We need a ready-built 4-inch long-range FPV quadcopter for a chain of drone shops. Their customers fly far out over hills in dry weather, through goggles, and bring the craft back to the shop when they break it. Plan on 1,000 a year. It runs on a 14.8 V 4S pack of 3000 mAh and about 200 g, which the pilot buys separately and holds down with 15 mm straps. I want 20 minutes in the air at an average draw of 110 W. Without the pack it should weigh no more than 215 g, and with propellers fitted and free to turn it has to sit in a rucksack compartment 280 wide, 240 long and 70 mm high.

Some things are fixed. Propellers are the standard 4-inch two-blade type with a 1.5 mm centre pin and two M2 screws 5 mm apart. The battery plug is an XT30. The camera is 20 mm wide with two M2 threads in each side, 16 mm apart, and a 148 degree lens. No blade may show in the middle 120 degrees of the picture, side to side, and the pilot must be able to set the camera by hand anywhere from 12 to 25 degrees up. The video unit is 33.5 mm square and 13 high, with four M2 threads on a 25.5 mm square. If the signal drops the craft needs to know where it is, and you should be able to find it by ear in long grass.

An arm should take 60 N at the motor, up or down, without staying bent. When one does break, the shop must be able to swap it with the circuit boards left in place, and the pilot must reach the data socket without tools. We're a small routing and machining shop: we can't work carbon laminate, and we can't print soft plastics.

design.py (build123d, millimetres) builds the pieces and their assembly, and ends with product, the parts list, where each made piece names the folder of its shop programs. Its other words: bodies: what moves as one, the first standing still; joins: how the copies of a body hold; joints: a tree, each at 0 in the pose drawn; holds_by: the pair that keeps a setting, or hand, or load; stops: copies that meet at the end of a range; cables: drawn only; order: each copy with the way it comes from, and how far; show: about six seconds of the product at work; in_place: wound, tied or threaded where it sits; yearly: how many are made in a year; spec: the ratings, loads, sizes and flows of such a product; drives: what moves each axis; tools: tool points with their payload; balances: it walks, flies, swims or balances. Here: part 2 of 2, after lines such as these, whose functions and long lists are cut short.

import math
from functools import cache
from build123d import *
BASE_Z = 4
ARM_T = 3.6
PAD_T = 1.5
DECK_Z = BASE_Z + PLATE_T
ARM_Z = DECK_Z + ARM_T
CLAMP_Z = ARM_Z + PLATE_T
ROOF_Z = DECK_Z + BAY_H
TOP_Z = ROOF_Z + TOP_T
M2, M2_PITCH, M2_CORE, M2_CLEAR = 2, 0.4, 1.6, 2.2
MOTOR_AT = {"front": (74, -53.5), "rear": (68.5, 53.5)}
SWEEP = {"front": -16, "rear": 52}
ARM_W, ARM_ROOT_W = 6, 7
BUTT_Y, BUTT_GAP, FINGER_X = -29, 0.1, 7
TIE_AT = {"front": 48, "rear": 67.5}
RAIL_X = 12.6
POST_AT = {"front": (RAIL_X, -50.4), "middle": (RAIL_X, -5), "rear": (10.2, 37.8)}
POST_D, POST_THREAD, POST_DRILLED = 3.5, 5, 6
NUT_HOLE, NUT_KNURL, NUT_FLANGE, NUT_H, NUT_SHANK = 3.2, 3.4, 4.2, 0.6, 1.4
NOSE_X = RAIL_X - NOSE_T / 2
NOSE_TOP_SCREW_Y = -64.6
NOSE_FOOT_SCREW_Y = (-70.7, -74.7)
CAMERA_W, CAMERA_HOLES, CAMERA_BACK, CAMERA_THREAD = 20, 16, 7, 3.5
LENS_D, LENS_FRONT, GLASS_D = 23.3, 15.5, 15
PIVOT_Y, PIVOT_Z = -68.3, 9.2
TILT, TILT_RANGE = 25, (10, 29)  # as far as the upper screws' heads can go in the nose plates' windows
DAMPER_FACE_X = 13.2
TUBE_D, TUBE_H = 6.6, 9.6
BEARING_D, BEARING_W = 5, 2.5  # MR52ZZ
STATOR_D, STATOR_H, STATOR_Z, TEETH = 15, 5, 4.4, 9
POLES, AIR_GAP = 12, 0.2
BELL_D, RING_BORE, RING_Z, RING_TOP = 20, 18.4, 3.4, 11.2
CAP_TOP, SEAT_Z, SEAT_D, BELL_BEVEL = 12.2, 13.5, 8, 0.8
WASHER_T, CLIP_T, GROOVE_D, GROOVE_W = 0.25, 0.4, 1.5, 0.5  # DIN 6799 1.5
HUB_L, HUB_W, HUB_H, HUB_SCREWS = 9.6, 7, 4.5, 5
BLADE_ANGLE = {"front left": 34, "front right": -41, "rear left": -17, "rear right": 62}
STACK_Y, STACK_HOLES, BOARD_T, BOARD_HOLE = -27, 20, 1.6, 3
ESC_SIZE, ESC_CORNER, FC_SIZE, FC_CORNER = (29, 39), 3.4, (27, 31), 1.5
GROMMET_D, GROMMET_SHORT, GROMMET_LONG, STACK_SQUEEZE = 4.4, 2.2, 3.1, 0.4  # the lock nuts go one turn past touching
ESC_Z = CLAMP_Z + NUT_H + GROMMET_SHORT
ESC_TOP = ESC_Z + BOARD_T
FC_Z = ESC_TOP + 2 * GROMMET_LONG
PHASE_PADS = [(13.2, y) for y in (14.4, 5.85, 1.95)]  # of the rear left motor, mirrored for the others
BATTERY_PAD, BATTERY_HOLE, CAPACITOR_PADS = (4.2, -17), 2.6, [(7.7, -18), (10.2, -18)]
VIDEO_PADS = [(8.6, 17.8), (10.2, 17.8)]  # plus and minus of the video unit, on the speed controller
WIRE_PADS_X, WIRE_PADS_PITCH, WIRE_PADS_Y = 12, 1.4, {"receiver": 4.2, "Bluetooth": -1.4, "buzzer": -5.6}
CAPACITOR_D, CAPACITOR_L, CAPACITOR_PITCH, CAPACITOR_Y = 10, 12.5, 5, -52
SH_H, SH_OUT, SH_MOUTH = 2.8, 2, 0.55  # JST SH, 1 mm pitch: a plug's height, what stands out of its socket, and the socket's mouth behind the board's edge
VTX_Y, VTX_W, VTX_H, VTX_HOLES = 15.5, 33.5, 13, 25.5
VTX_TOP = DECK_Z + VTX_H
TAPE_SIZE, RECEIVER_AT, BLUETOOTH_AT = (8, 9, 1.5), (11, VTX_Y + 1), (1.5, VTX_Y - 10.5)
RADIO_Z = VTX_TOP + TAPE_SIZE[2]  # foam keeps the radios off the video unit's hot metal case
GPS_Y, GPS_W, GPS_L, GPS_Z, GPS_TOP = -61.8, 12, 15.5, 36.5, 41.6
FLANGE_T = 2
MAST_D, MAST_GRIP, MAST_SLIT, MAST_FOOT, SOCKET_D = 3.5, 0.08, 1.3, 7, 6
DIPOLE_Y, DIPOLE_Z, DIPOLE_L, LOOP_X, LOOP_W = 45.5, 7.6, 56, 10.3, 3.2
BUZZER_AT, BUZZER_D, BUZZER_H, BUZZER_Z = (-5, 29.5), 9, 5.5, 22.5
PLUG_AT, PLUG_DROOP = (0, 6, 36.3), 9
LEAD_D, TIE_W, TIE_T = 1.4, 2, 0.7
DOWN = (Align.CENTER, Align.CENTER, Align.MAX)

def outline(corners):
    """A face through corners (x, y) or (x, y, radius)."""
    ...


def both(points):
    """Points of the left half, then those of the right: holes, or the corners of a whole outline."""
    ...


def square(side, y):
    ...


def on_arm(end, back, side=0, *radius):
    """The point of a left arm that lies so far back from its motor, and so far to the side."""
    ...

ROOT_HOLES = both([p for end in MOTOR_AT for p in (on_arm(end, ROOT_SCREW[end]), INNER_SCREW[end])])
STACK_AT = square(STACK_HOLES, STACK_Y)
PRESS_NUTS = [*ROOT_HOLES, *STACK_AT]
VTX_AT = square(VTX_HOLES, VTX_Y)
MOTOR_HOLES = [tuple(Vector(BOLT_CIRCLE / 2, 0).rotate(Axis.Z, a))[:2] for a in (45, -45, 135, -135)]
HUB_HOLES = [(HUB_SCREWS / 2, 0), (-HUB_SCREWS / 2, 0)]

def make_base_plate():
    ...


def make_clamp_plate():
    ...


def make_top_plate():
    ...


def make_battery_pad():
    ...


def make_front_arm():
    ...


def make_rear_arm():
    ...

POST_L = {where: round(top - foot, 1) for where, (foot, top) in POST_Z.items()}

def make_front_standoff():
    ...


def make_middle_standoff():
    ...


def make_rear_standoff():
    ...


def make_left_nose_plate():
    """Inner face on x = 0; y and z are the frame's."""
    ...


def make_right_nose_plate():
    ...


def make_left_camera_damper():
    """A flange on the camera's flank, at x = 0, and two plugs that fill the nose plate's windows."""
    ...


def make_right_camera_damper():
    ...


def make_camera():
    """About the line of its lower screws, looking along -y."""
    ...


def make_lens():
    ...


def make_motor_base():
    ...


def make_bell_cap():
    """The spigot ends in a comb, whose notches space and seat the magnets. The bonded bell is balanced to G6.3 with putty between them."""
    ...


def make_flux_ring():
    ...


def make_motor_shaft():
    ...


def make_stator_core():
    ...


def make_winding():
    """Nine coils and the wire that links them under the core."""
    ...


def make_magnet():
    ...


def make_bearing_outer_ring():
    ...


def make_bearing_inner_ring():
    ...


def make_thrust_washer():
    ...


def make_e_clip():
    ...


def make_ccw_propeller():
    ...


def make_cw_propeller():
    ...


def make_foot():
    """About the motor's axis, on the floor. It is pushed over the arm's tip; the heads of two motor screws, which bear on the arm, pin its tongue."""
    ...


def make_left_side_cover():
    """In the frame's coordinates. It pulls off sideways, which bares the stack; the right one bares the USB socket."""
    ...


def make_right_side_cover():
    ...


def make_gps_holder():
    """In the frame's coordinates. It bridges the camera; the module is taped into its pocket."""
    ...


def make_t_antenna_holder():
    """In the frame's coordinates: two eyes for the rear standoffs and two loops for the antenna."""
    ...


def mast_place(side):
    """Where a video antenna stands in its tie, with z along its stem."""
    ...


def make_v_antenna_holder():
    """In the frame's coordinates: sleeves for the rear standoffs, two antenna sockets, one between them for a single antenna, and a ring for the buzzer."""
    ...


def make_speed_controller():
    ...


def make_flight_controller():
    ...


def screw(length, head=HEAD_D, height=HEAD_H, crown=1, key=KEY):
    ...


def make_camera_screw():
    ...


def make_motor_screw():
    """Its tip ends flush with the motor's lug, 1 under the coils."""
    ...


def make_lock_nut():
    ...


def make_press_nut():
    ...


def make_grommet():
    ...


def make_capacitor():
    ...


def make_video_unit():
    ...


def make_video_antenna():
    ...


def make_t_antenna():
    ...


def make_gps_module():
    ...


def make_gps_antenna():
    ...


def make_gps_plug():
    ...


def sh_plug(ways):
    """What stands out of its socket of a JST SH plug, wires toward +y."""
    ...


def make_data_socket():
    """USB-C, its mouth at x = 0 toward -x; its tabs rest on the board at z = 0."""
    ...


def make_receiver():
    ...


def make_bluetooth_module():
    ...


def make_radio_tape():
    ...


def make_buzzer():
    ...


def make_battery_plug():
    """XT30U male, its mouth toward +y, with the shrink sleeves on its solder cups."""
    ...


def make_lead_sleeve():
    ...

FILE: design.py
def make_arm_tie():
    """Round an arm and its three leads; the lock hangs under the edge at -y."""
    half, high = ARM_ROOT_W / 2, LEAD_D + 0.7
    with BuildPart() as tie:
        with BuildSketch(Plane.YZ):
            add(outline(both([(half + TIE_T, -ARM_T - TIE_T, TIE_T), (half + TIE_T, 0.6, 1), (2.9, high + TIE_T, 1.5)])))
            add(outline(both([(half, -ARM_T), (half, 0.3), (2.5, high, 0.6)])), mode=Mode.SUBTRACT)
        extrude(amount=TIE_W / 2, both=True)
        with Locations((0, -half - 0.4, -ARM_T - 0.1)):
            Box(3.2, 3, 2.6, align=DOWN)
    return tie.part


def make_antenna_tie():
    with BuildPart() as tie:
        Cylinder(SOCKET_D / 2 + TIE_T, TIE_W)
        with Locations((0, SOCKET_D / 2 + 1.4, -0.4)):
            Box(3.2, 2.6, 3)
        Hole(SOCKET_D / 2)
    return tie.part


# ---------------------------------------------------------------- places
CORNERS = [("front", 1), ("front", -1), ("rear", 1), ("rear", -1)]
ROTORS = [f"{end} {'left' if side > 0 else 'right'}" for end, side in CORNERS]
MOTORS = [Location((side * MOTOR_AT[end][0], MOTOR_AT[end][1], ARM_Z), (0, 0, 90 - side * (90 - SWEEP[end]))) for end, side in CORNERS]
BELLS = [Location(motor.position, (0, 0, BLADE_ANGLE[name])) for motor, name in zip(MOTORS, ROTORS)]
CCW, CW = (0, 3), (1, 2)  # props out: the blades throw dirt away from the lens
OVER = Rot(180, 0, 0)
CAMERA = Location((0, PIVOT_Y, PIVOT_Z), (-TILT, 0, 0))
CAPACITOR = Location((0, CAPACITOR_Y, DECK_Z + CAPACITOR_D / 2), (0, 90, 0))
PLUG = Location(PLUG_AT, (-PLUG_DROOP, 0, 0))
FC_TOP = FC_Z + BOARD_T
ESC_REAR, FC_REAR, FC_FRONT = (STACK_Y + way * (size[1] / 2 - SH_MOUTH) for way, size in ((1, ESC_SIZE), (1, FC_SIZE), (-1, FC_SIZE)))
LINK_PLUGS = [Pos(0, ESC_REAR, ESC_Z - SH_H / 2), Pos(0, FC_REAR, FC_Z - SH_H / 2)]
VIDEO_PLUG, GPS_LEAD_PLUG = Pos(0, FC_REAR, FC_TOP + SH_H / 2), Location((0, FC_FRONT, FC_TOP + SH_H / 2), (0, 0, 180))
BEARING_Z = (0, TUBE_H - BEARING_W)


def from_below(points, z=BASE_Z):
    return [Pos(x, y, z) * OVER for x, y in points]


def from_above(points, z):
    return [Pos(x, y, z) for x, y in points]


SCREWS = {  # what they hold: length, places
    "Arm screw": (7, from_below(ROOT_HOLES)),
    "Stack screw": (24, from_below(STACK_AT)),
    "Frame screw": (5, [*from_below(both([POST_AT["middle"]]), ARM_Z), *from_below(both([POST_AT["front"], POST_AT["rear"]])), *from_below(VTX_AT),
                        *from_below(both([(RAIL_X, NOSE_FOOT_SCREW_Y[1])])), *from_above(both([POST_AT["middle"], POST_AT["rear"]]), TOP_Z)]),
    "Short nose screw": (3.5, from_below(both([(RAIL_X, NOSE_FOOT_SCREW_Y[0])]))),
    "Top nose screw": (6, from_above(both([(RAIL_X, NOSE_TOP_SCREW_Y)]), TOP_Z + FLANGE_T)),
    "Long top screw": (10, from_above(both([POST_AT["front"]]), TOP_Z + FLANGE_T)),
    "Motor screw": (6, [motor * place for motor in MOTORS for place in from_below(MOTOR_HOLES, -ARM_T)]),
    "Propeller screw": (7, [bell * place for bell in BELLS for place in from_above(HUB_HOLES, SEAT_Z + HUB_H)]),
}


def copies(piece, places):
    return [place * piece for place in places]


def screws(name):
    length, places = SCREWS[name]
    return copies(screw(length), places)


def arms(piece, left, right):
    return [left * Pos(0, 0, -ARM_T) * piece, right * OVER * piece]


if __name__ == "__main__":
    assembly = Compound(children=[
        Location((0, 0, BASE_Z)) * make_base_plate(),  # Base plate-1
        Location((0, 0, ARM_Z)) * make_clamp_plate(),  # Clamp plate-1
        Location((0, 0, ROOF_Z)) * make_top_plate(),  # Top plate-1
        Location((0, 0, TOP_Z)) * make_battery_pad(),  # Battery pad-1
        *arms(make_front_arm(), *MOTORS[:2]),  # Front arm
        *arms(make_rear_arm(), *MOTORS[2:]),  # Rear arm
        *copies(make_press_nut(), from_above(PRESS_NUTS, CLAMP_Z)),  # Press nut
        *copies(make_front_standoff(), from_above(both([POST_AT["front"]]), DECK_Z)),  # Front standoff
        *copies(make_middle_standoff(), from_above(both([POST_AT["middle"]]), CLAMP_Z)),  # Middle standoff
        *copies(make_rear_standoff(), from_above(both([POST_AT["rear"]]), DECK_Z)),  # Rear standoff
        Location((NOSE_X, 0, 0)) * make_left_nose_plate(),  # Left nose plate-1
        Location((-NOSE_X, 0, 0)) * make_right_nose_plate(),  # Right nose plate-1
        Location((CAMERA_W / 2, 0, 0)) * make_left_camera_damper(),  # Left camera damper-1
        Location((-CAMERA_W / 2, 0, 0)) * make_right_camera_damper(),  # Right camera damper-1
        CAMERA * make_camera(),  # Camera-1
        CAMERA * Location((0, 2 - LENS_FRONT, CAMERA_HOLES / 2), (90, 0, 0)) * make_lens(),  # Camera lens-1
        *copies(make_camera_screw(), [CAMERA * Location((side * DAMPER_FACE_X, 0, z), (0, side * 90, 0)) for side in (1, -1) for z in (0, CAMERA_HOLES)]),  # Camera screw
        Location() * make_left_side_cover(),  # Left side cover-1
        Location() * make_right_side_cover(),  # Right side cover-1
        Location() * make_gps_holder(),  # GPS holder-1
        Location() * make_t_antenna_holder(),  # T antenna holder-1
        Location() * make_v_antenna_holder(),  # V antenna holder-1
        *copies(make_foot(), [motor * Pos(0, 0, -ARM_Z) for motor in MOTORS]),  # Foot
        *copies(make_motor_base(), MOTORS),  # Motor base
        *copies(make_stator_core(), [motor * Pos(0, 0, STATOR_Z) for motor in MOTORS]),  # Stator core
        *copies(make_winding(), [motor * Pos(0, 0, STATOR_Z) for motor in MOTORS]),  # Stator winding
        *copies(make_bearing_outer_ring(), [motor * Pos(0, 0, z) for motor in MOTORS for z in BEARING_Z]),  # Bearing outer ring
        *copies(make_bearing_inner_ring(), [motor * Pos(0, 0, z) for motor in MOTORS for z in BEARING_Z]),  # Bearing inner ring
        *copies(make_motor_shaft(), BELLS),  # Motor shaft
        *copies(make_bell_cap(), BELLS),  # Bell cap
        *copies(make_flux_ring(), [bell * Pos(0, 0, RING_Z) for bell in BELLS]),  # Rotor flux ring
        *copies(make_magnet(), [bell * Location((0, 0, STATOR_Z), (0, 0, 360 * k / POLES)) for bell in BELLS for k in range(POLES)]),  # Rotor magnet
        *copies(make_thrust_washer(), [bell * Pos(0, 0, -WASHER_T) for bell in BELLS]),  # Thrust washer
        *copies(make_e_clip(), [bell * Pos(0, 0, -WASHER_T - CLIP_T) for bell in BELLS]),  # E-clip
        *copies(make_ccw_propeller(), [BELLS[k] * Pos(0, 0, SEAT_Z) for k in CCW]),  # CCW propeller
        *copies(make_cw_propeller(), [BELLS[k] * Pos(0, 0, SEAT_Z) for k in CW]),  # CW propeller
        *copies(make_lead_sleeve(), [motor * Pos(-9, 0, 0) for motor in MOTORS]),  # Lead sleeve
        *copies(make_arm_tie(), [motor * Pos(-TIE_AT[end], 0, 0) * Rot(0, 0, 180 * ((end == "front") == (side > 0))) for motor, (end, side) in zip(MOTORS, CORNERS)]),  # Arm tie
        Location((0, STACK_Y, ESC_Z)) * make_speed_controller(),  # Speed controller-1
        Location((0, STACK_Y, FC_Z)) * make_flight_controller(),  # Flight controller-1
        Location((-FC_SIZE[0] / 2, STACK_Y, FC_TOP)) * make_data_socket(),  # Data socket-1
        *copies(make_grommet(), [*from_above(STACK_AT, ESC_Z), *from_below(STACK_AT, FC_Z + BOARD_T)]),  # Grommet
        *copies(make_lock_nut(), from_above(STACK_AT, FC_TOP + GROMMET_SHORT - STACK_SQUEEZE)),  # Stack nut
        CAPACITOR * make_capacitor(),  # Capacitor-1
        Location((0, VTX_Y, DECK_Z)) * make_video_unit(),  # Video unit-1
        *copies(make_video_antenna(), [mast_place(1), mast_place(-1)]),  # Video antenna
        *copies(make_antenna_tie(), [mast_place(side) * Rot(0, 0, -side * 10) for side in (1, -1)]),  # Antenna tie
        Location((0, DIPOLE_Y, DIPOLE_Z)) * make_t_antenna(),  # T antenna-1
        *copies(make_radio_tape(), from_above([RECEIVER_AT, BLUETOOTH_AT], VTX_TOP)),  # Radio tape
        Location((*RECEIVER_AT, RADIO_Z)) * make_receiver(),  # Receiver-1
        Location((*BLUETOOTH_AT, RADIO_Z)) * make_bluetooth_module(),  # Bluetooth module-1
        Location((*BUZZER_AT, BUZZER_Z)) * make_buzzer(),  # Buzzer-1
        Location((0, GPS_Y, GPS_Z)) * make_gps_module(),  # GPS module-1
        Location((0, GPS_Y - 0.3, GPS_Z + 2)) * make_gps_antenna(),  # GPS antenna-1
        Location((0, GPS_Y + GPS_L / 2 - 1, GPS_Z)) * make_gps_plug(),  # GPS plug-1
        *copies(sh_plug(8), LINK_PLUGS),  # Link plug
        VIDEO_PLUG * sh_plug(6),  # Video plug-1
        GPS_LEAD_PLUG * sh_plug(4),  # GPS lead plug-1
        PLUG * make_battery_plug(),  # Battery plug-1
        *screws("Arm screw"),  # Arm screw
        *screws("Stack screw"),  # Stack screw
        *screws("Frame screw"),  # Frame screw
        *screws("Short nose screw"),  # Short nose screw
        *screws("Top nose screw"),  # Top nose screw
        *screws("Long top screw"),  # Long top screw
        *copies(make_motor_screw(), SCREWS["Motor screw"][1]),  # Motor screw
        *screws("Propeller screw"),  # Propeller screw
    ])


# ---------------------------------------------------------------- wiring
def cable(d, colour, points, ends=None, bodies=None):
    """A cable through points; ends: the ways it leaves the first and reaches the last."""
    p = [Vector(*point) for point in points]
    ways = [((b - a).normalized() + (c - b).normalized()) for a, b, c in zip(p, p[1:], p[2:])]
    first, last = ends or (None, None)
    ways = [Vector(*first) if first else p[1] - p[0], *ways, Vector(*last) if last else p[-1] - p[-2]]
    return {"d": d, "finish": f"{colour} rubber", "through": [[(bodies or {}).get(k, "frame"), [round(v, 2) for v in point], [round(v, 3) for v in way.normalized()]] for k, (point, way) in enumerate(zip(p, ways))]}


def at(place, x, y, z):
    return tuple((place * Pos(x, y, z)).position)


LEAD_WAYS = {  # from the tie, over the press nut, under the cover's skirt, and up between cover and board
    "front": {-1: [(23.5, -42, 11.5), (19.6, -42.6, 11.5), (16.5, -42.7, 11.8), (15.2, -42.5, 13.7), (14.95, -42, 15.6)],
              0: [(23, -40.7, 12.1), (19.6, -40.1, 12.2), (16.7, -39, 12), (15.35, -37, 13.3), (15.3, -35.2, 15), (14.6, -33.7, 15.8)],
              1: [(23.4, -38.9, 12.1), (20, -37.7, 12.2), (16.9, -35.6, 11.8), (15.35, -33, 12.8), (15.3, -31.1, 14.8), (14.6, -29.7, 15.8)]},
    "rear": {1: [(22.1, -1.7, 11.3), (18.8, -5.5, 12), (15.9, -8.2, 12.8), (15, -9.8, 14.6), (14.5, -11.3, 15.8)],
             0: [(23.2, -3.1, 12.1), (20.2, -7.5, 12.8), (17.4, -12, 12.6), (15.45, -15.5, 12.9), (15.3, -18.4, 14.8), (14.6, -20.2, 15.8)],
             -1: [(24.4, -4, 12.1), (21.6, -8.4, 12.8), (19, -13.5, 12.4), (16.6, -17.6, 11.7), (15.35, -20.6, 12.7), (15.3, -22.8, 14.8), (14.6, -24.3, 15.8)]},
}


def motor_leads(end, side):
    leads = []
    for (lane, way), (x, y) in zip(LEAD_WAYS[end].items(), PHASE_PADS):
        along = [(*on_arm(end, back, lane * (LEAD_D + 0.05)), ARM_Z + z) for back, z in ((4.9, 3.3), (9, 1.15), (14.5, 1.1), (20, 1.1), (30, 0.8), (TIE_AT[end] - 5, 0.85), (TIE_AT[end], 1.05))]
        pad = (x, STACK_Y + math.copysign(y, MOTOR_AT[end][1]), ESC_TOP + LEAD_D / 2)
        leads.append(cable(LEAD_D, "black", [(side * px, py, pz) for px, py, pz in (*along, *way, pad)]))
    return leads


def battery_lead(side):
    x, y = BATTERY_PAD
    return cable(3, "black", [(side * x, STACK_Y + y, ESC_TOP), (side * x, -47.8, 22), (side * 2.7, -48.8, 29.5), (side * 2, -42.5, 37.2), (side * 2, -26, 40), at(PLUG, side * 2.5, -11, 0)],
                 ((0, -0.6, 1), tuple(Vector(0, 1, 0).rotate(Axis.X, -PLUG_DROOP))))


VTX_FRONT, VTX_REAR = VTX_Y - VTX_W / 2, VTX_Y + VTX_W / 2
REARWARD, FORWARD = (0, 1, 0), (0, -1, 0)
SERIAL = ("red", "black", "white", "yellow")  # supply, ground, two serial lines


def harness(colours, ends, way, pitch=0.7):
    """Cores side by side along a way; ends(lane) gives the last points of each."""
    lanes = [k - (len(colours) - 1) / 2 for k in range(len(colours))]
    return [cable(0.6, colour, [*[(x + pitch * lane, y, z) for x, y, z in way], *ends(lane)], (FORWARD, None)) for lane, colour in zip(lanes, colours)]


def to_pads(name, height):
    """Over the flight controller and down to its edge pads."""
    y = STACK_Y + WIRE_PADS_Y[name]
    return lambda lane: [(WIRE_PADS_X - 3, y + WIRE_PADS_PITCH * lane + 0.4, height), (WIRE_PADS_X, y + WIRE_PADS_PITCH * lane, FC_TOP + 0.3)]


def gps_wire(k, colour):
    """Down through the top plate; the slack lies in a loop behind the camera."""
    x, spread = k - 1.5, 0.8 * k
    return cable(0.7, colour, [(x, GPS_Y + GPS_L / 2 + 1.5, GPS_Z - SH_H / 2), (0.8 * x, -50.3, 33), (0.8 * x, -51.6, 28.6), (0.8 * x - 4, -52, 23), (-9 + 0.6 * k, -52.6, 17), (-8.8 + 0.5 * k, -58.6 + spread, 10.4),
                               (-8.6 + 0.5 * k, -54.5, 6.4 + spread), (-8.4 + 0.4 * k, -48 - spread, 11.5), (0.8 * x - 6.5, -51, 17.6), (0.8 * x, -48.4, 22.4), at(GPS_LEAD_PLUG, -x, SH_OUT, 0)], (REARWARD, REARWARD))


# Supply rails:
#   VBAT  14.8 V (16.8 full); 5 A in hover, 7.4 A on average, held to 30 A by the flight controller: XT30 plug (30 A lasting), two 16 AWG leads, speed controller
#         (the rotors' wash cools it); braking lifts it to 21 V; a diode clamps spikes from 19 V to 27.6 V, under the 30 V switches and 35 V capacitors
#   10 V  regulator on the speed controller, 25 mA: four gate drivers, so that no gate sees the battery or its surges
#   3.3 V regulator on the speed controller, 40 mA: four commutation controllers, shunt amplifier
#   VBAT  10.4 W, 0.95 A at 11 V, by two soldered 26 AWG leads from the speed controller's rear pads to the video unit, and through its cable to the camera
#   VBAT  2.8 W, 0.26 A at 11 V, by the link cable (1 A contacts) to the flight controller, whose rear plug gives the video unit only ground and two serial lines
#   5 V   step-down converter on the flight controller, 0.35 A: GPS module (front plug), receiver, Bluetooth module and buzzer (edge pads)
#   3.3 V regulator on the flight controller, 0.15 A: processor, gyro, barometer, log memory
# Each motor: three 24 AWG leads to the top pads of its own bridge, which an iron reaches with the side cover off; 12 A peak; commutation by back-EMF, so no encoder; braking by the bridge.
# Stopping: the radio's arming switch and loss of signal cut all four bridges; the plug isolates the craft. There is no fuse; the flight controller watches the pack's volts and holds its current to 30 A.
CABLES = [
    *[lead for end, side in CORNERS for lead in motor_leads(end, side)],
    battery_lead(1), battery_lead(-1),
    *[gps_wire(k, colour) for k, colour in enumerate(SERIAL)],
    *[cable(0.6, colour, [at(LINK_PLUGS[0], k - 3.5, SH_OUT, 0), (k - 3.5, -2.6, 15.7), (k - 3.5, -6.5, 19.5), at(LINK_PLUGS[1], k - 3.5, SH_OUT, 0)], (REARWARD, FORWARD))
      for k, colour in enumerate(("red", "black", "green", "orange", "white", "white", "white", "white"))],  # link: battery, ground, current, telemetry, four motors
    *[cable(0.6, colour, [at(VIDEO_PLUG, 2.5 - k, SH_OUT, 0), (1 - k, -7 - 0.2 * k, 24 - 0.2 * k), (-4.5 - 0.7 * k, -5.2, 19), (-4.5 - k, VTX_FRONT, 13.5)], (REARWARD, REARWARD)) for k, colour in enumerate(SERIAL) if k],  # video unit: signals
    *[cable(0.9, colour, [(x, STACK_Y + y, ESC_TOP + 0.45), (x - 0.2, -6.8, ESC_TOP + 0.45), (x - 0.4, -4.2, 14), (x, VTX_FRONT, 12)], (REARWARD, REARWARD)) for (x, y), colour in zip(VIDEO_PADS, SERIAL)],  # video unit: supply
    cable(1.5, "black", [at(CAMERA, 0, CAMERA_BACK, 13), (0, -50, 17.4), (-0.7, -44.5, 17.8), (-3.8, -37.3, 17.8), (-2.4, -33.6, 17.8), (4.4, -30.4, 17.8), (8.2, -27.6, 17.8), (9.2, -24.4, 17.8),
                         (6.4, -17, 18.2), (7, -9, 17.6), (7, VTX_FRONT, 14)],
          (tuple(Vector(*REARWARD).rotate(Axis.X, -TILT)), REARWARD), {0: "camera"}),  # camera: its slack for the whole tilt lies in an S between the boards
    *[cable(1.1, "black", [at(mast_place(side), 0, 0, -MAST_FOOT), at(mast_place(side), 0, 0, -MAST_FOOT - 3.5), (side * 3.2, 39.3, 14.6), (side * 4, 35.5, 14), (side * 6, VTX_REAR, 13)], (None, FORWARD)) for side in (1, -1)],
    cable(1, "black", [(0, DIPOLE_Y - 4, DIPOLE_Z + 2.3), (0, 38.5, 11.6), (0, 35.3, 16), (4.5, 33.8, 20.3), (10, 31.5, 21.6), (11, VTX_Y + 11.5, RADIO_Z + 1.8)], (None, FORWARD)),  # T antenna to receiver
    *harness(SERIAL, to_pads("receiver", 25), [(11, VTX_Y - 9.5, RADIO_Z + 1.8), (9, 0, 23), (6.6, -8, 25.1), (5.9, -17.5, 25.3)]),
    *harness(SERIAL, to_pads("Bluetooth", 25.5), [(1.5, VTX_Y - 16, RADIO_Z + 0.5), (3.2, -4.5, 23.4), (3.6, -10, 26.4), (3.6, -16, 26.4), (3.8, -22, 26)]),
    *harness(("black", "red"), to_pads("buzzer", 25.7), [(BUZZER_AT[0], BUZZER_AT[1] - 1, BUZZER_Z - 0.3), (-5, 25.5, 20), (-3, 17, 21), (0, 2, 25.5), (1, -10, 26.6), (1.2, -17, 26.4), (1.7, -26, 25.9)]),
    *[cable(0.7, "black", [at(CAPACITOR, 0, way * CAPACITOR_PITCH / 2, CAPACITOR_L / 2), bend, (x, STACK_Y + y, ESC_Z)], ((1, 0.3, 0), (0, 0.2, 1))) for way, bend, (x, y) in zip((1, -1), ((7.6, -47.6, 10.8), (8.6, -50.4, 10.6)), CAPACITOR_PADS)],
]


# ---------------------------------------------------------------- pieces, joins and order
def named(piece, numbers):
    return [f"{piece}-{n}" for n in numbers]


def every(piece, count=None):
    return named(piece, range(1, (count or len(SCREWS[piece][1])) + 1))


def of_motor(piece, k, each=1):
    return named(piece, range(k * each + 1, (k + 1) * each + 1))


def propeller(k):
    return f"CCW propeller-{CCW.index(k) + 1}" if k in CCW else f"CW propeller-{CW.index(k) + 1}"


def made(name, material, finish, **more):
    return {name: {"folder": name.lower().replace(" ", "_"), "material": material, "finish": finish, **more}}


def thread(start, end, male=False):
    return {"male": male, "d": M2, "pitch": M2_PITCH, "from": list(start), "to": list(end)}


def bought(what, material, finish, grams=None, **more):
    return {"bought": what, "material": material, "finish": finish, **({"grams": grams} if grams else {}), **more}


def put(pieces, way=None, travel=30):
    return {"put": [pieces] if isinstance(pieces, str) else pieces, **({"from": [round(v, 4) for v in way], "travel": travel} if way else {})}


def axis_of(place, way):
    return tuple(Vector(*at(place, *way)) - place.position)


ABOVE, BELOW = (0, 0, 1), (0, 0, -1)
CARBON, BLACK = "#26282c plastic", "#1d1e21 plastic"
STATOR = "wound stator of a 1505 brushless motor, 9 slots, 2800 rpm/V, 14.8 V"
BEARING = "ball bearing MR52ZZ 2x5x2.5"
CAMERA_UNIT = "digital HD camera with 148 deg lens"
GPS_UNIT = "GPS module 12 x 16 with patch antenna and 4-way plug, 5 V"


def motor_steps(k):
    one = lambda piece: f"{piece}-{k + 1}"
    bearings = list(zip(of_motor("Bearing outer ring", k, 2), of_motor("Bearing inner ring", k, 2)))
    return [
        {"group": f"bell {k + 1}", "steps": [put(one("Bell cap")), put(one("Motor shaft"), BELOW), put(one("Rotor flux ring"), BELOW), put(of_motor("Rotor magnet", k, POLES), BELOW)]},
        {"group": f"motor {k + 1}", "steps": [put(one("Motor base")), put(list(bearings[0]), BELOW), put(list(bearings[1]), ABOVE), put([one("Stator core"), one("Stator winding")], ABOVE),
                                            put(f"@bell {k + 1}", ABOVE), put(one("Thrust washer"), BELOW), put(one("E-clip"), axis_of(BELLS[k], (-1, 0, 0)), 15)]},
    ]


def motor_joins(k):
    one = lambda piece: f"{piece}-{k + 1}"
    return [[one("Motor shaft"), one("Bell cap"), "press"], [one("Stator core"), one("Motor base"), "glue"], [one("E-clip"), one("Motor shaft"), "snap"],
            [one("Rotor flux ring"), one("Bell cap"), "press"],  # pressed with retaining compound
            *[[magnet, one("Rotor flux ring"), "glue"] for magnet in of_motor("Rotor magnet", k, POLES)],
            *[[outer, one("Motor base"), "press"] for outer in of_motor("Bearing outer ring", k, 2)],
            *[[inner, one("Motor shaft"), "press"] for inner in of_motor("Bearing inner ring", k, 2)]]  # a push fit between collar and clip


def standoff_steps(where, numbers):
    """Each standoff is screwed down while it is still held."""
    return [step for k in range(2) for step in (put(f"{where} standoff-{k + 1}", ABOVE), put(f"Frame screw-{numbers[k]}", BELOW))]


def arm_steps(k):
    """An arm slides in between the plates until its fork stops on the stack screw, and gets its two screws."""
    end, side = CORNERS[k]
    holes = [n for n, (x, y) in enumerate(ROOT_HOLES, 1) if x * side > 0 and (y < BUTT_Y) == (end == "front")]
    return [put(ARMS[k], (side, 0, 0), 40), put(named("Arm screw", holes), BELOW)]


ARMS = [*every("Front arm", 2), *every("Rear arm", 2)]
product = {
    "name": "RATE L40 Pro 4-inch long-range FPV quadcopter",
    "yearly": 1000,
    "pieces": {
        **{k: v for name in ("Base plate", "Clamp plate", "Top plate") for k, v in made(name, "phenolic laminate", CARBON).items()},
        **made("Front arm", "aluminium 7075-T6", "#26282c anodised"), **made("Rear arm", "aluminium 7075-T6", "#26282c anodised"),
        **made("Battery pad", "rubber EPDM", "#303236 rubber"),
        **{k: v for where, length in POST_L.items() for k, v in made(f"{where.title()} standoff", "aluminium 6061-T6", "black anodised",
           threads=[thread((0, 0, 0), (0, 0, POST_THREAD)), thread((0, 0, length), (0, 0, length - POST_THREAD))]).items()},
        **made("Left nose plate", "aluminium 7075-T6", "aluminium"), **made("Right nose plate", "aluminium 7075-T6", "aluminium"),
        **made("Left camera damper", "silicone", "#1b1c1f rubber"), **made("Right camera damper", "silicone", "#1b1c1f rubber"),
        **made("Left side cover", "PA12", CARBON), **made("Right side cover", "PA12", CARBON),
        **made("Foot", "TPU", BLACK),
        **{k: v for name in ("GPS holder", "T antenna holder", "V antenna holder") for k, v in made(name, "PA12", BLACK).items()},
        **made("Motor base", "aluminium 7075-T6", "#33363c anodised"), **made("Bell cap", "aluminium 7075-T6", "#565b64 anodised"),
        **made("Rotor flux ring", "mild steel S235", "#33363c paint"), **made("Motor shaft", "stainless steel 420", "stainless steel"),
        **made("Speed controller", "FR4", "black plastic"), **made("Flight controller", "FR4", "black plastic"),
        **{f"{hand} propeller": bought(f"balanced two-blade T-mount propeller 4 x 3 inch, {hand}", "PC", "clear") for hand in ("CCW", "CW")},
        "Stator core": bought(STATOR, "electrical steel M270-35A", "dark grey paint", 2.9),
        "Stator winding": bought(STATOR, "copper", "copper", 1.6),
        "Rotor magnet": bought("arc magnet N52H, 120 C, nickel plated, 5 x 3.5 x 1.5", "steel", "chrome", 0.19),
        "Bearing outer ring": bought(BEARING, "bearing steel 100Cr6", "steel", 0.13),
        "Bearing inner ring": bought(BEARING, "bearing steel 100Cr6", "steel", 0.06),
        "Thrust washer": bought("shim washer 2 x 3 x 0.25", "brass C260", "brass"),
        "E-clip": {"bought": "DIN6799 1.5"},
        "Camera": bought(CAMERA_UNIT, "aluminium 6061-T6", "#1d1e21 paint", 13, threads=[thread((side * CAMERA_W / 2, 0, z), (side * (CAMERA_W / 2 - CAMERA_THREAD), 0, z)) for side in (1, -1) for z in (0, CAMERA_HOLES)]),
        "Camera lens": bought(CAMERA_UNIT, "glass", "#10151a glass", 1),
        "Video unit": bought("digital HD video transmitter 5.8 GHz, 7.4 to 26.4 V, 8 W", "aluminium 6061-T6", "#2b2d31 paint", 16, threads=[thread((x, y, 0), (x, y, 4.5)) for x, y in square(VTX_HOLES, 0)]),
        "Video antenna": bought("video antenna 5.8 GHz with coaxial lead", "PC", BLACK, 2.1),
        "T antenna": bought("dipole antenna 2.4 GHz with coaxial lead", "TPU", BLACK, 0.9),
        "Receiver": bought("radio receiver 2.4 GHz in clear shrink sleeve, 5 V", "FR4", "#77747f plastic", 1),
        "Bluetooth module": bought("Bluetooth serial module, 5 V", "FR4", "#8d9096 plastic", 0.5),
        "Radio tape": bought("double-sided foam tape 8 x 9 x 1.5", "foam", BLACK),
        "Buzzer": bought("active buzzer 9 x 5.5, 5 V", "PBT-GF30", BLACK, 0.7),
        "GPS module": bought(GPS_UNIT, "FR4", BLACK, 0.8),
        "GPS antenna": bought(GPS_UNIT, "ceramic", "#8f8e96 plastic", 1.8),
        "GPS plug": bought(GPS_UNIT, "PA6", "white plastic", 0.1),
        **{name: bought(f"JST SH plug, {ways}-way, 1 A", "PBT-GF30", "white plastic") for name, ways in (("Link plug", 8), ("Video plug", 6), ("GPS lead plug", 4))},
        "Battery plug": bought("XT30U male battery plug with shrink sleeves, 30 A", "PA6", BLACK, 1.2),
        "Data socket": bought("USB-C socket, mid-mount, sunk 0.8", "stainless steel 304", "stainless steel", 0.4),
        "Capacitor": bought("low-ESR electrolytic capacitor 470 uF 35 V, 10 x 12.5", "aluminium 1050-H14", BLACK, 1.5),
        "Grommet": bought("damping grommet M2 for 3 mm board holes", "silicone", "#3567b5 rubber"),
        "Lead sleeve": bought("heat-shrink sleeve 4 x 11", "PVC", BLACK),
        "Arm tie": bought("cable tie 2 x 60", "PA6", BLACK),
        "Antenna tie": bought("cable tie 2 x 60, short loop", "PA6", BLACK),
        "Press nut": bought("knurled press nut M2", "stainless steel 304", "stainless steel", threads=[thread((0, 0, NUT_H), (0, 0, -NUT_SHANK))]),
        "Stack nut": {"bought": "ISO10511 M2"},
        "Camera screw": bought("small-head socket screw M2x6, thread lock", "alloy steel 42CrMo4", "blackened steel", threads=[thread((0, 0, 0), (0, 0, -6), True)]),
        **{name: bought(f"{'cap' if name == 'Motor screw' else 'button'} head socket screw M2x{length}" + (", nylon patch" if name == "Propeller screw" else ", thread lock"), "stainless steel 304", "stainless steel", threads=[thread((0, 0, 0), (0, 0, -length), True)])
           for name, (length, _) in SCREWS.items()},
    },
    "bodies": {
        "frame": ["Base plate-1"],
        "camera": ["Camera-1", "Camera lens-1", *every("Camera screw", 4)],
        **{f"{name} rotor": [*[f"{piece}-{k + 1}" for piece in ("Bell cap", "Motor shaft", "Rotor flux ring", "Thrust washer", "E-clip")], propeller(k), *of_motor("Rotor magnet", k, POLES),
                            *of_motor("Bearing inner ring", k, 2), *of_motor("Propeller screw", k, 2)] for k, name in enumerate(ROTORS)},
    },
    "joins": [
        *[join for k in range(4) for join in motor_joins(k)],
        *[[nut, "Clamp plate-1", "press"] for nut in every("Press nut", len(PRESS_NUTS))],
        *[[f"Arm tie-{k + 1}", name, "tie"] for k, name in enumerate(ARMS)],
        *[[f"Foot-{k + 1}", head, "press"] for k in range(4) for head in of_motor("Motor screw", k, 4)[:2]],
        *[[f"{holder} antenna holder-1", post, "press"] for holder in "TV" for post in every("Rear standoff", 2)],
        *[[tie, "V antenna holder-1", "tie"] for tie in every("Antenna tie", 2)],
        *[[mast, "V antenna holder-1", "press"] for mast in every("Video antenna", 2)],  # a slit socket that its tie draws shut
        *[[f"{hand} side cover-1", f"{where} standoff-{k}", "snap"] for k, hand in enumerate(("Left", "Right"), 1) for where in ("Front", "Middle")],
        ["T antenna-1", "T antenna holder-1", "snap"], ["GPS module-1", "GPS holder-1", "glue"], ["Camera lens-1", "Camera-1", "glue"],  # the GPS module and the pad stick by tape
        ["Data socket-1", "Flight controller-1", "glue"],  # soldered
        ["Battery pad-1", "Top plate-1", "glue"], ["Capacitor-1", "Base plate-1", "glue"], ["Buzzer-1", "V antenna holder-1", "glue"],
        *[[tape, other, "glue"] for tape, radio in zip(every("Radio tape", 2), ("Receiver-1", "Bluetooth module-1")) for other in (radio, "Video unit-1")],
    ],
    "joints": [
        *[{"name": f"{name} rotor", "type": "hinge", "on": "frame", "moves": f"{name} rotor", "at": list(motor.position), "axis": [0, 0, 1]} for name, motor in zip(ROTORS, MOTORS)],
        {"name": "camera tilt", "type": "hinge", "on": "frame", "moves": "camera", "at": [0, PIVOT_Y, PIVOT_Z], "axis": [-1, 0, 0], "range": [t - TILT for t in TILT_RANGE],
         "holds_by": ["Camera screw-2", "Left camera damper-1"]},
    ],
    "stops": [{"joint": "camera tilt", "at": t - TILT, "between": ["Camera screw-2", "Left camera damper-1"]} for t in TILT_RANGE],
    # 3.4 mN m/A at 8 A lasting and 12 A peak; 28,000 rpm under the propeller
    "drives": [{"joint": f"{name} rotor", "by": [f"Stator core-{k + 1}", f"Rotor flux ring-{k + 1}"], "rated": 0.027, "peak": 0.041, "speed": 168000} for k, name in enumerate(ROTORS)],
    "tools": [{"on": "Battery pad-1", "at": [0, 0, TOP_Z + PAD_T], "payload_kg": 0.2}],  # the 4S 3000 mAh pack, sold apart; one strap goes through the top plate's slots and one round its waist
    "balances": True,  # it flies
    "cables": CABLES,

    "order": [
        *[step for k in range(4) for step in motor_steps(k)],
        {"group": "clamp", "steps": [put("Clamp plate-1"), put(every("Press nut", len(PRESS_NUTS)), ABOVE), *standoff_steps("Middle", (1, 2))]},
        {"group": "speed controller", "steps": [put("Speed controller-1"), put(named("Grommet", range(1, 5)), ABOVE)]},
        {"group": "flight controller", "steps": [put("Flight controller-1"), put("Data socket-1", ABOVE), put(named("Grommet", range(5, 9)), BELOW)]},
        {"group": "nose", "steps": [put(["Camera-1", "Camera lens-1"]), put("Left camera damper-1", (1, 0, 0)), put("Right camera damper-1", (-1, 0, 0)), put(named("Camera screw", (1, 2)), (1, 0, 0)),
                                    put(named("Camera screw", (3, 4)), (-1, 0, 0)), put("Left nose plate-1", (1, 0, 0)), put("Right nose plate-1", (-1, 0, 0))]},
        {"group": "T antenna", "steps": [put("T antenna holder-1"), put("T antenna-1", BELOW)]},
        {"group": "V antenna holder", "steps": [put("V antenna holder-1"), put("Buzzer-1", ABOVE)]},
        put("Base plate-1"), put("@clamp", ABOVE), put(every("Stack screw"), BELOW), *[step for k in range(4) for step in arm_steps(k)],
        *standoff_steps("Front", (3, 6)), *standoff_steps("Rear", (4, 5)),
        *[step for k, motor in enumerate(MOTORS) for step in (put(f"Foot-{k + 1}", axis_of(motor, (1, 0, 0))), put(f"@motor {k + 1}", ABOVE), put(of_motor("Motor screw", k, 4), BELOW))],
        {"put": every("Lead sleeve", 4), "in_place": "threaded"},
        put("@speed controller", ABOVE), put("Capacitor-1", ABOVE), {"put": every("Arm tie", 4), "in_place": "tied"},
        put("@flight controller", ABOVE), put(every("Stack nut", 4), ABOVE), put([*every("Link plug", 2), "Video plug-1"], REARWARD, 5), put("GPS lead plug-1", FORWARD, 5),
        put("Video unit-1", ABOVE), put(named("Frame screw", range(7, 11)), BELOW), put(every("Radio tape", 2), ABOVE), put(["Receiver-1", "Bluetooth module-1"], ABOVE),
        put("@T antenna", ABOVE), put("@V antenna holder", ABOVE),
        put("@nose", ABOVE, 40), put([*named("Frame screw", (11, 12)), *every("Short nose screw")], BELOW),
        put("Top plate-1", ABOVE), put(named("Frame screw", range(13, 17)), ABOVE), put("Battery pad-1", ABOVE), put("Battery plug-1", ABOVE),
        put("GPS holder-1", ABOVE), put([*every("Top nose screw"), *every("Long top screw")], ABOVE), put(["GPS module-1", "GPS antenna-1", "GPS plug-1"], ABOVE),
        *[put(f"Video antenna-{k + 1}", axis_of(mast_place(side), ABOVE)) for k, side in enumerate((1, -1))], {"put": every("Antenna tie", 2), "in_place": "tied"},
        *[{"put": [f"{hand} side cover-1"], "path": [[side * 6, 0, 0], [0, 0, 30]]} for hand, side in (("Left", 1), ("Right", -1))],
        put([propeller(k) for k in range(4)], ABOVE, 8), put(every("Propeller screw"), ABOVE),
    ],
    "show": [
        {"move": {"camera tilt": TILT_RANGE[0] - TILT}, "seconds": 0.8},
        {"move": {"camera tilt": 0}, "seconds": 0.8},
        {"move": {f"{name} rotor": 360 if k in CCW else -360 for k, name in enumerate(ROTORS)}, "seconds": 1.4},
        {"move": {f"{name} rotor": 2880 if k in CCW else -2880 for k, name in enumerate(ROTORS)}, "seconds": 3, "steady": True},
    ],
    "spec": {"grams": 178, "volts": 14.8, "watts": 110, "run_hours": 0.33, "use": "outdoor"},
}
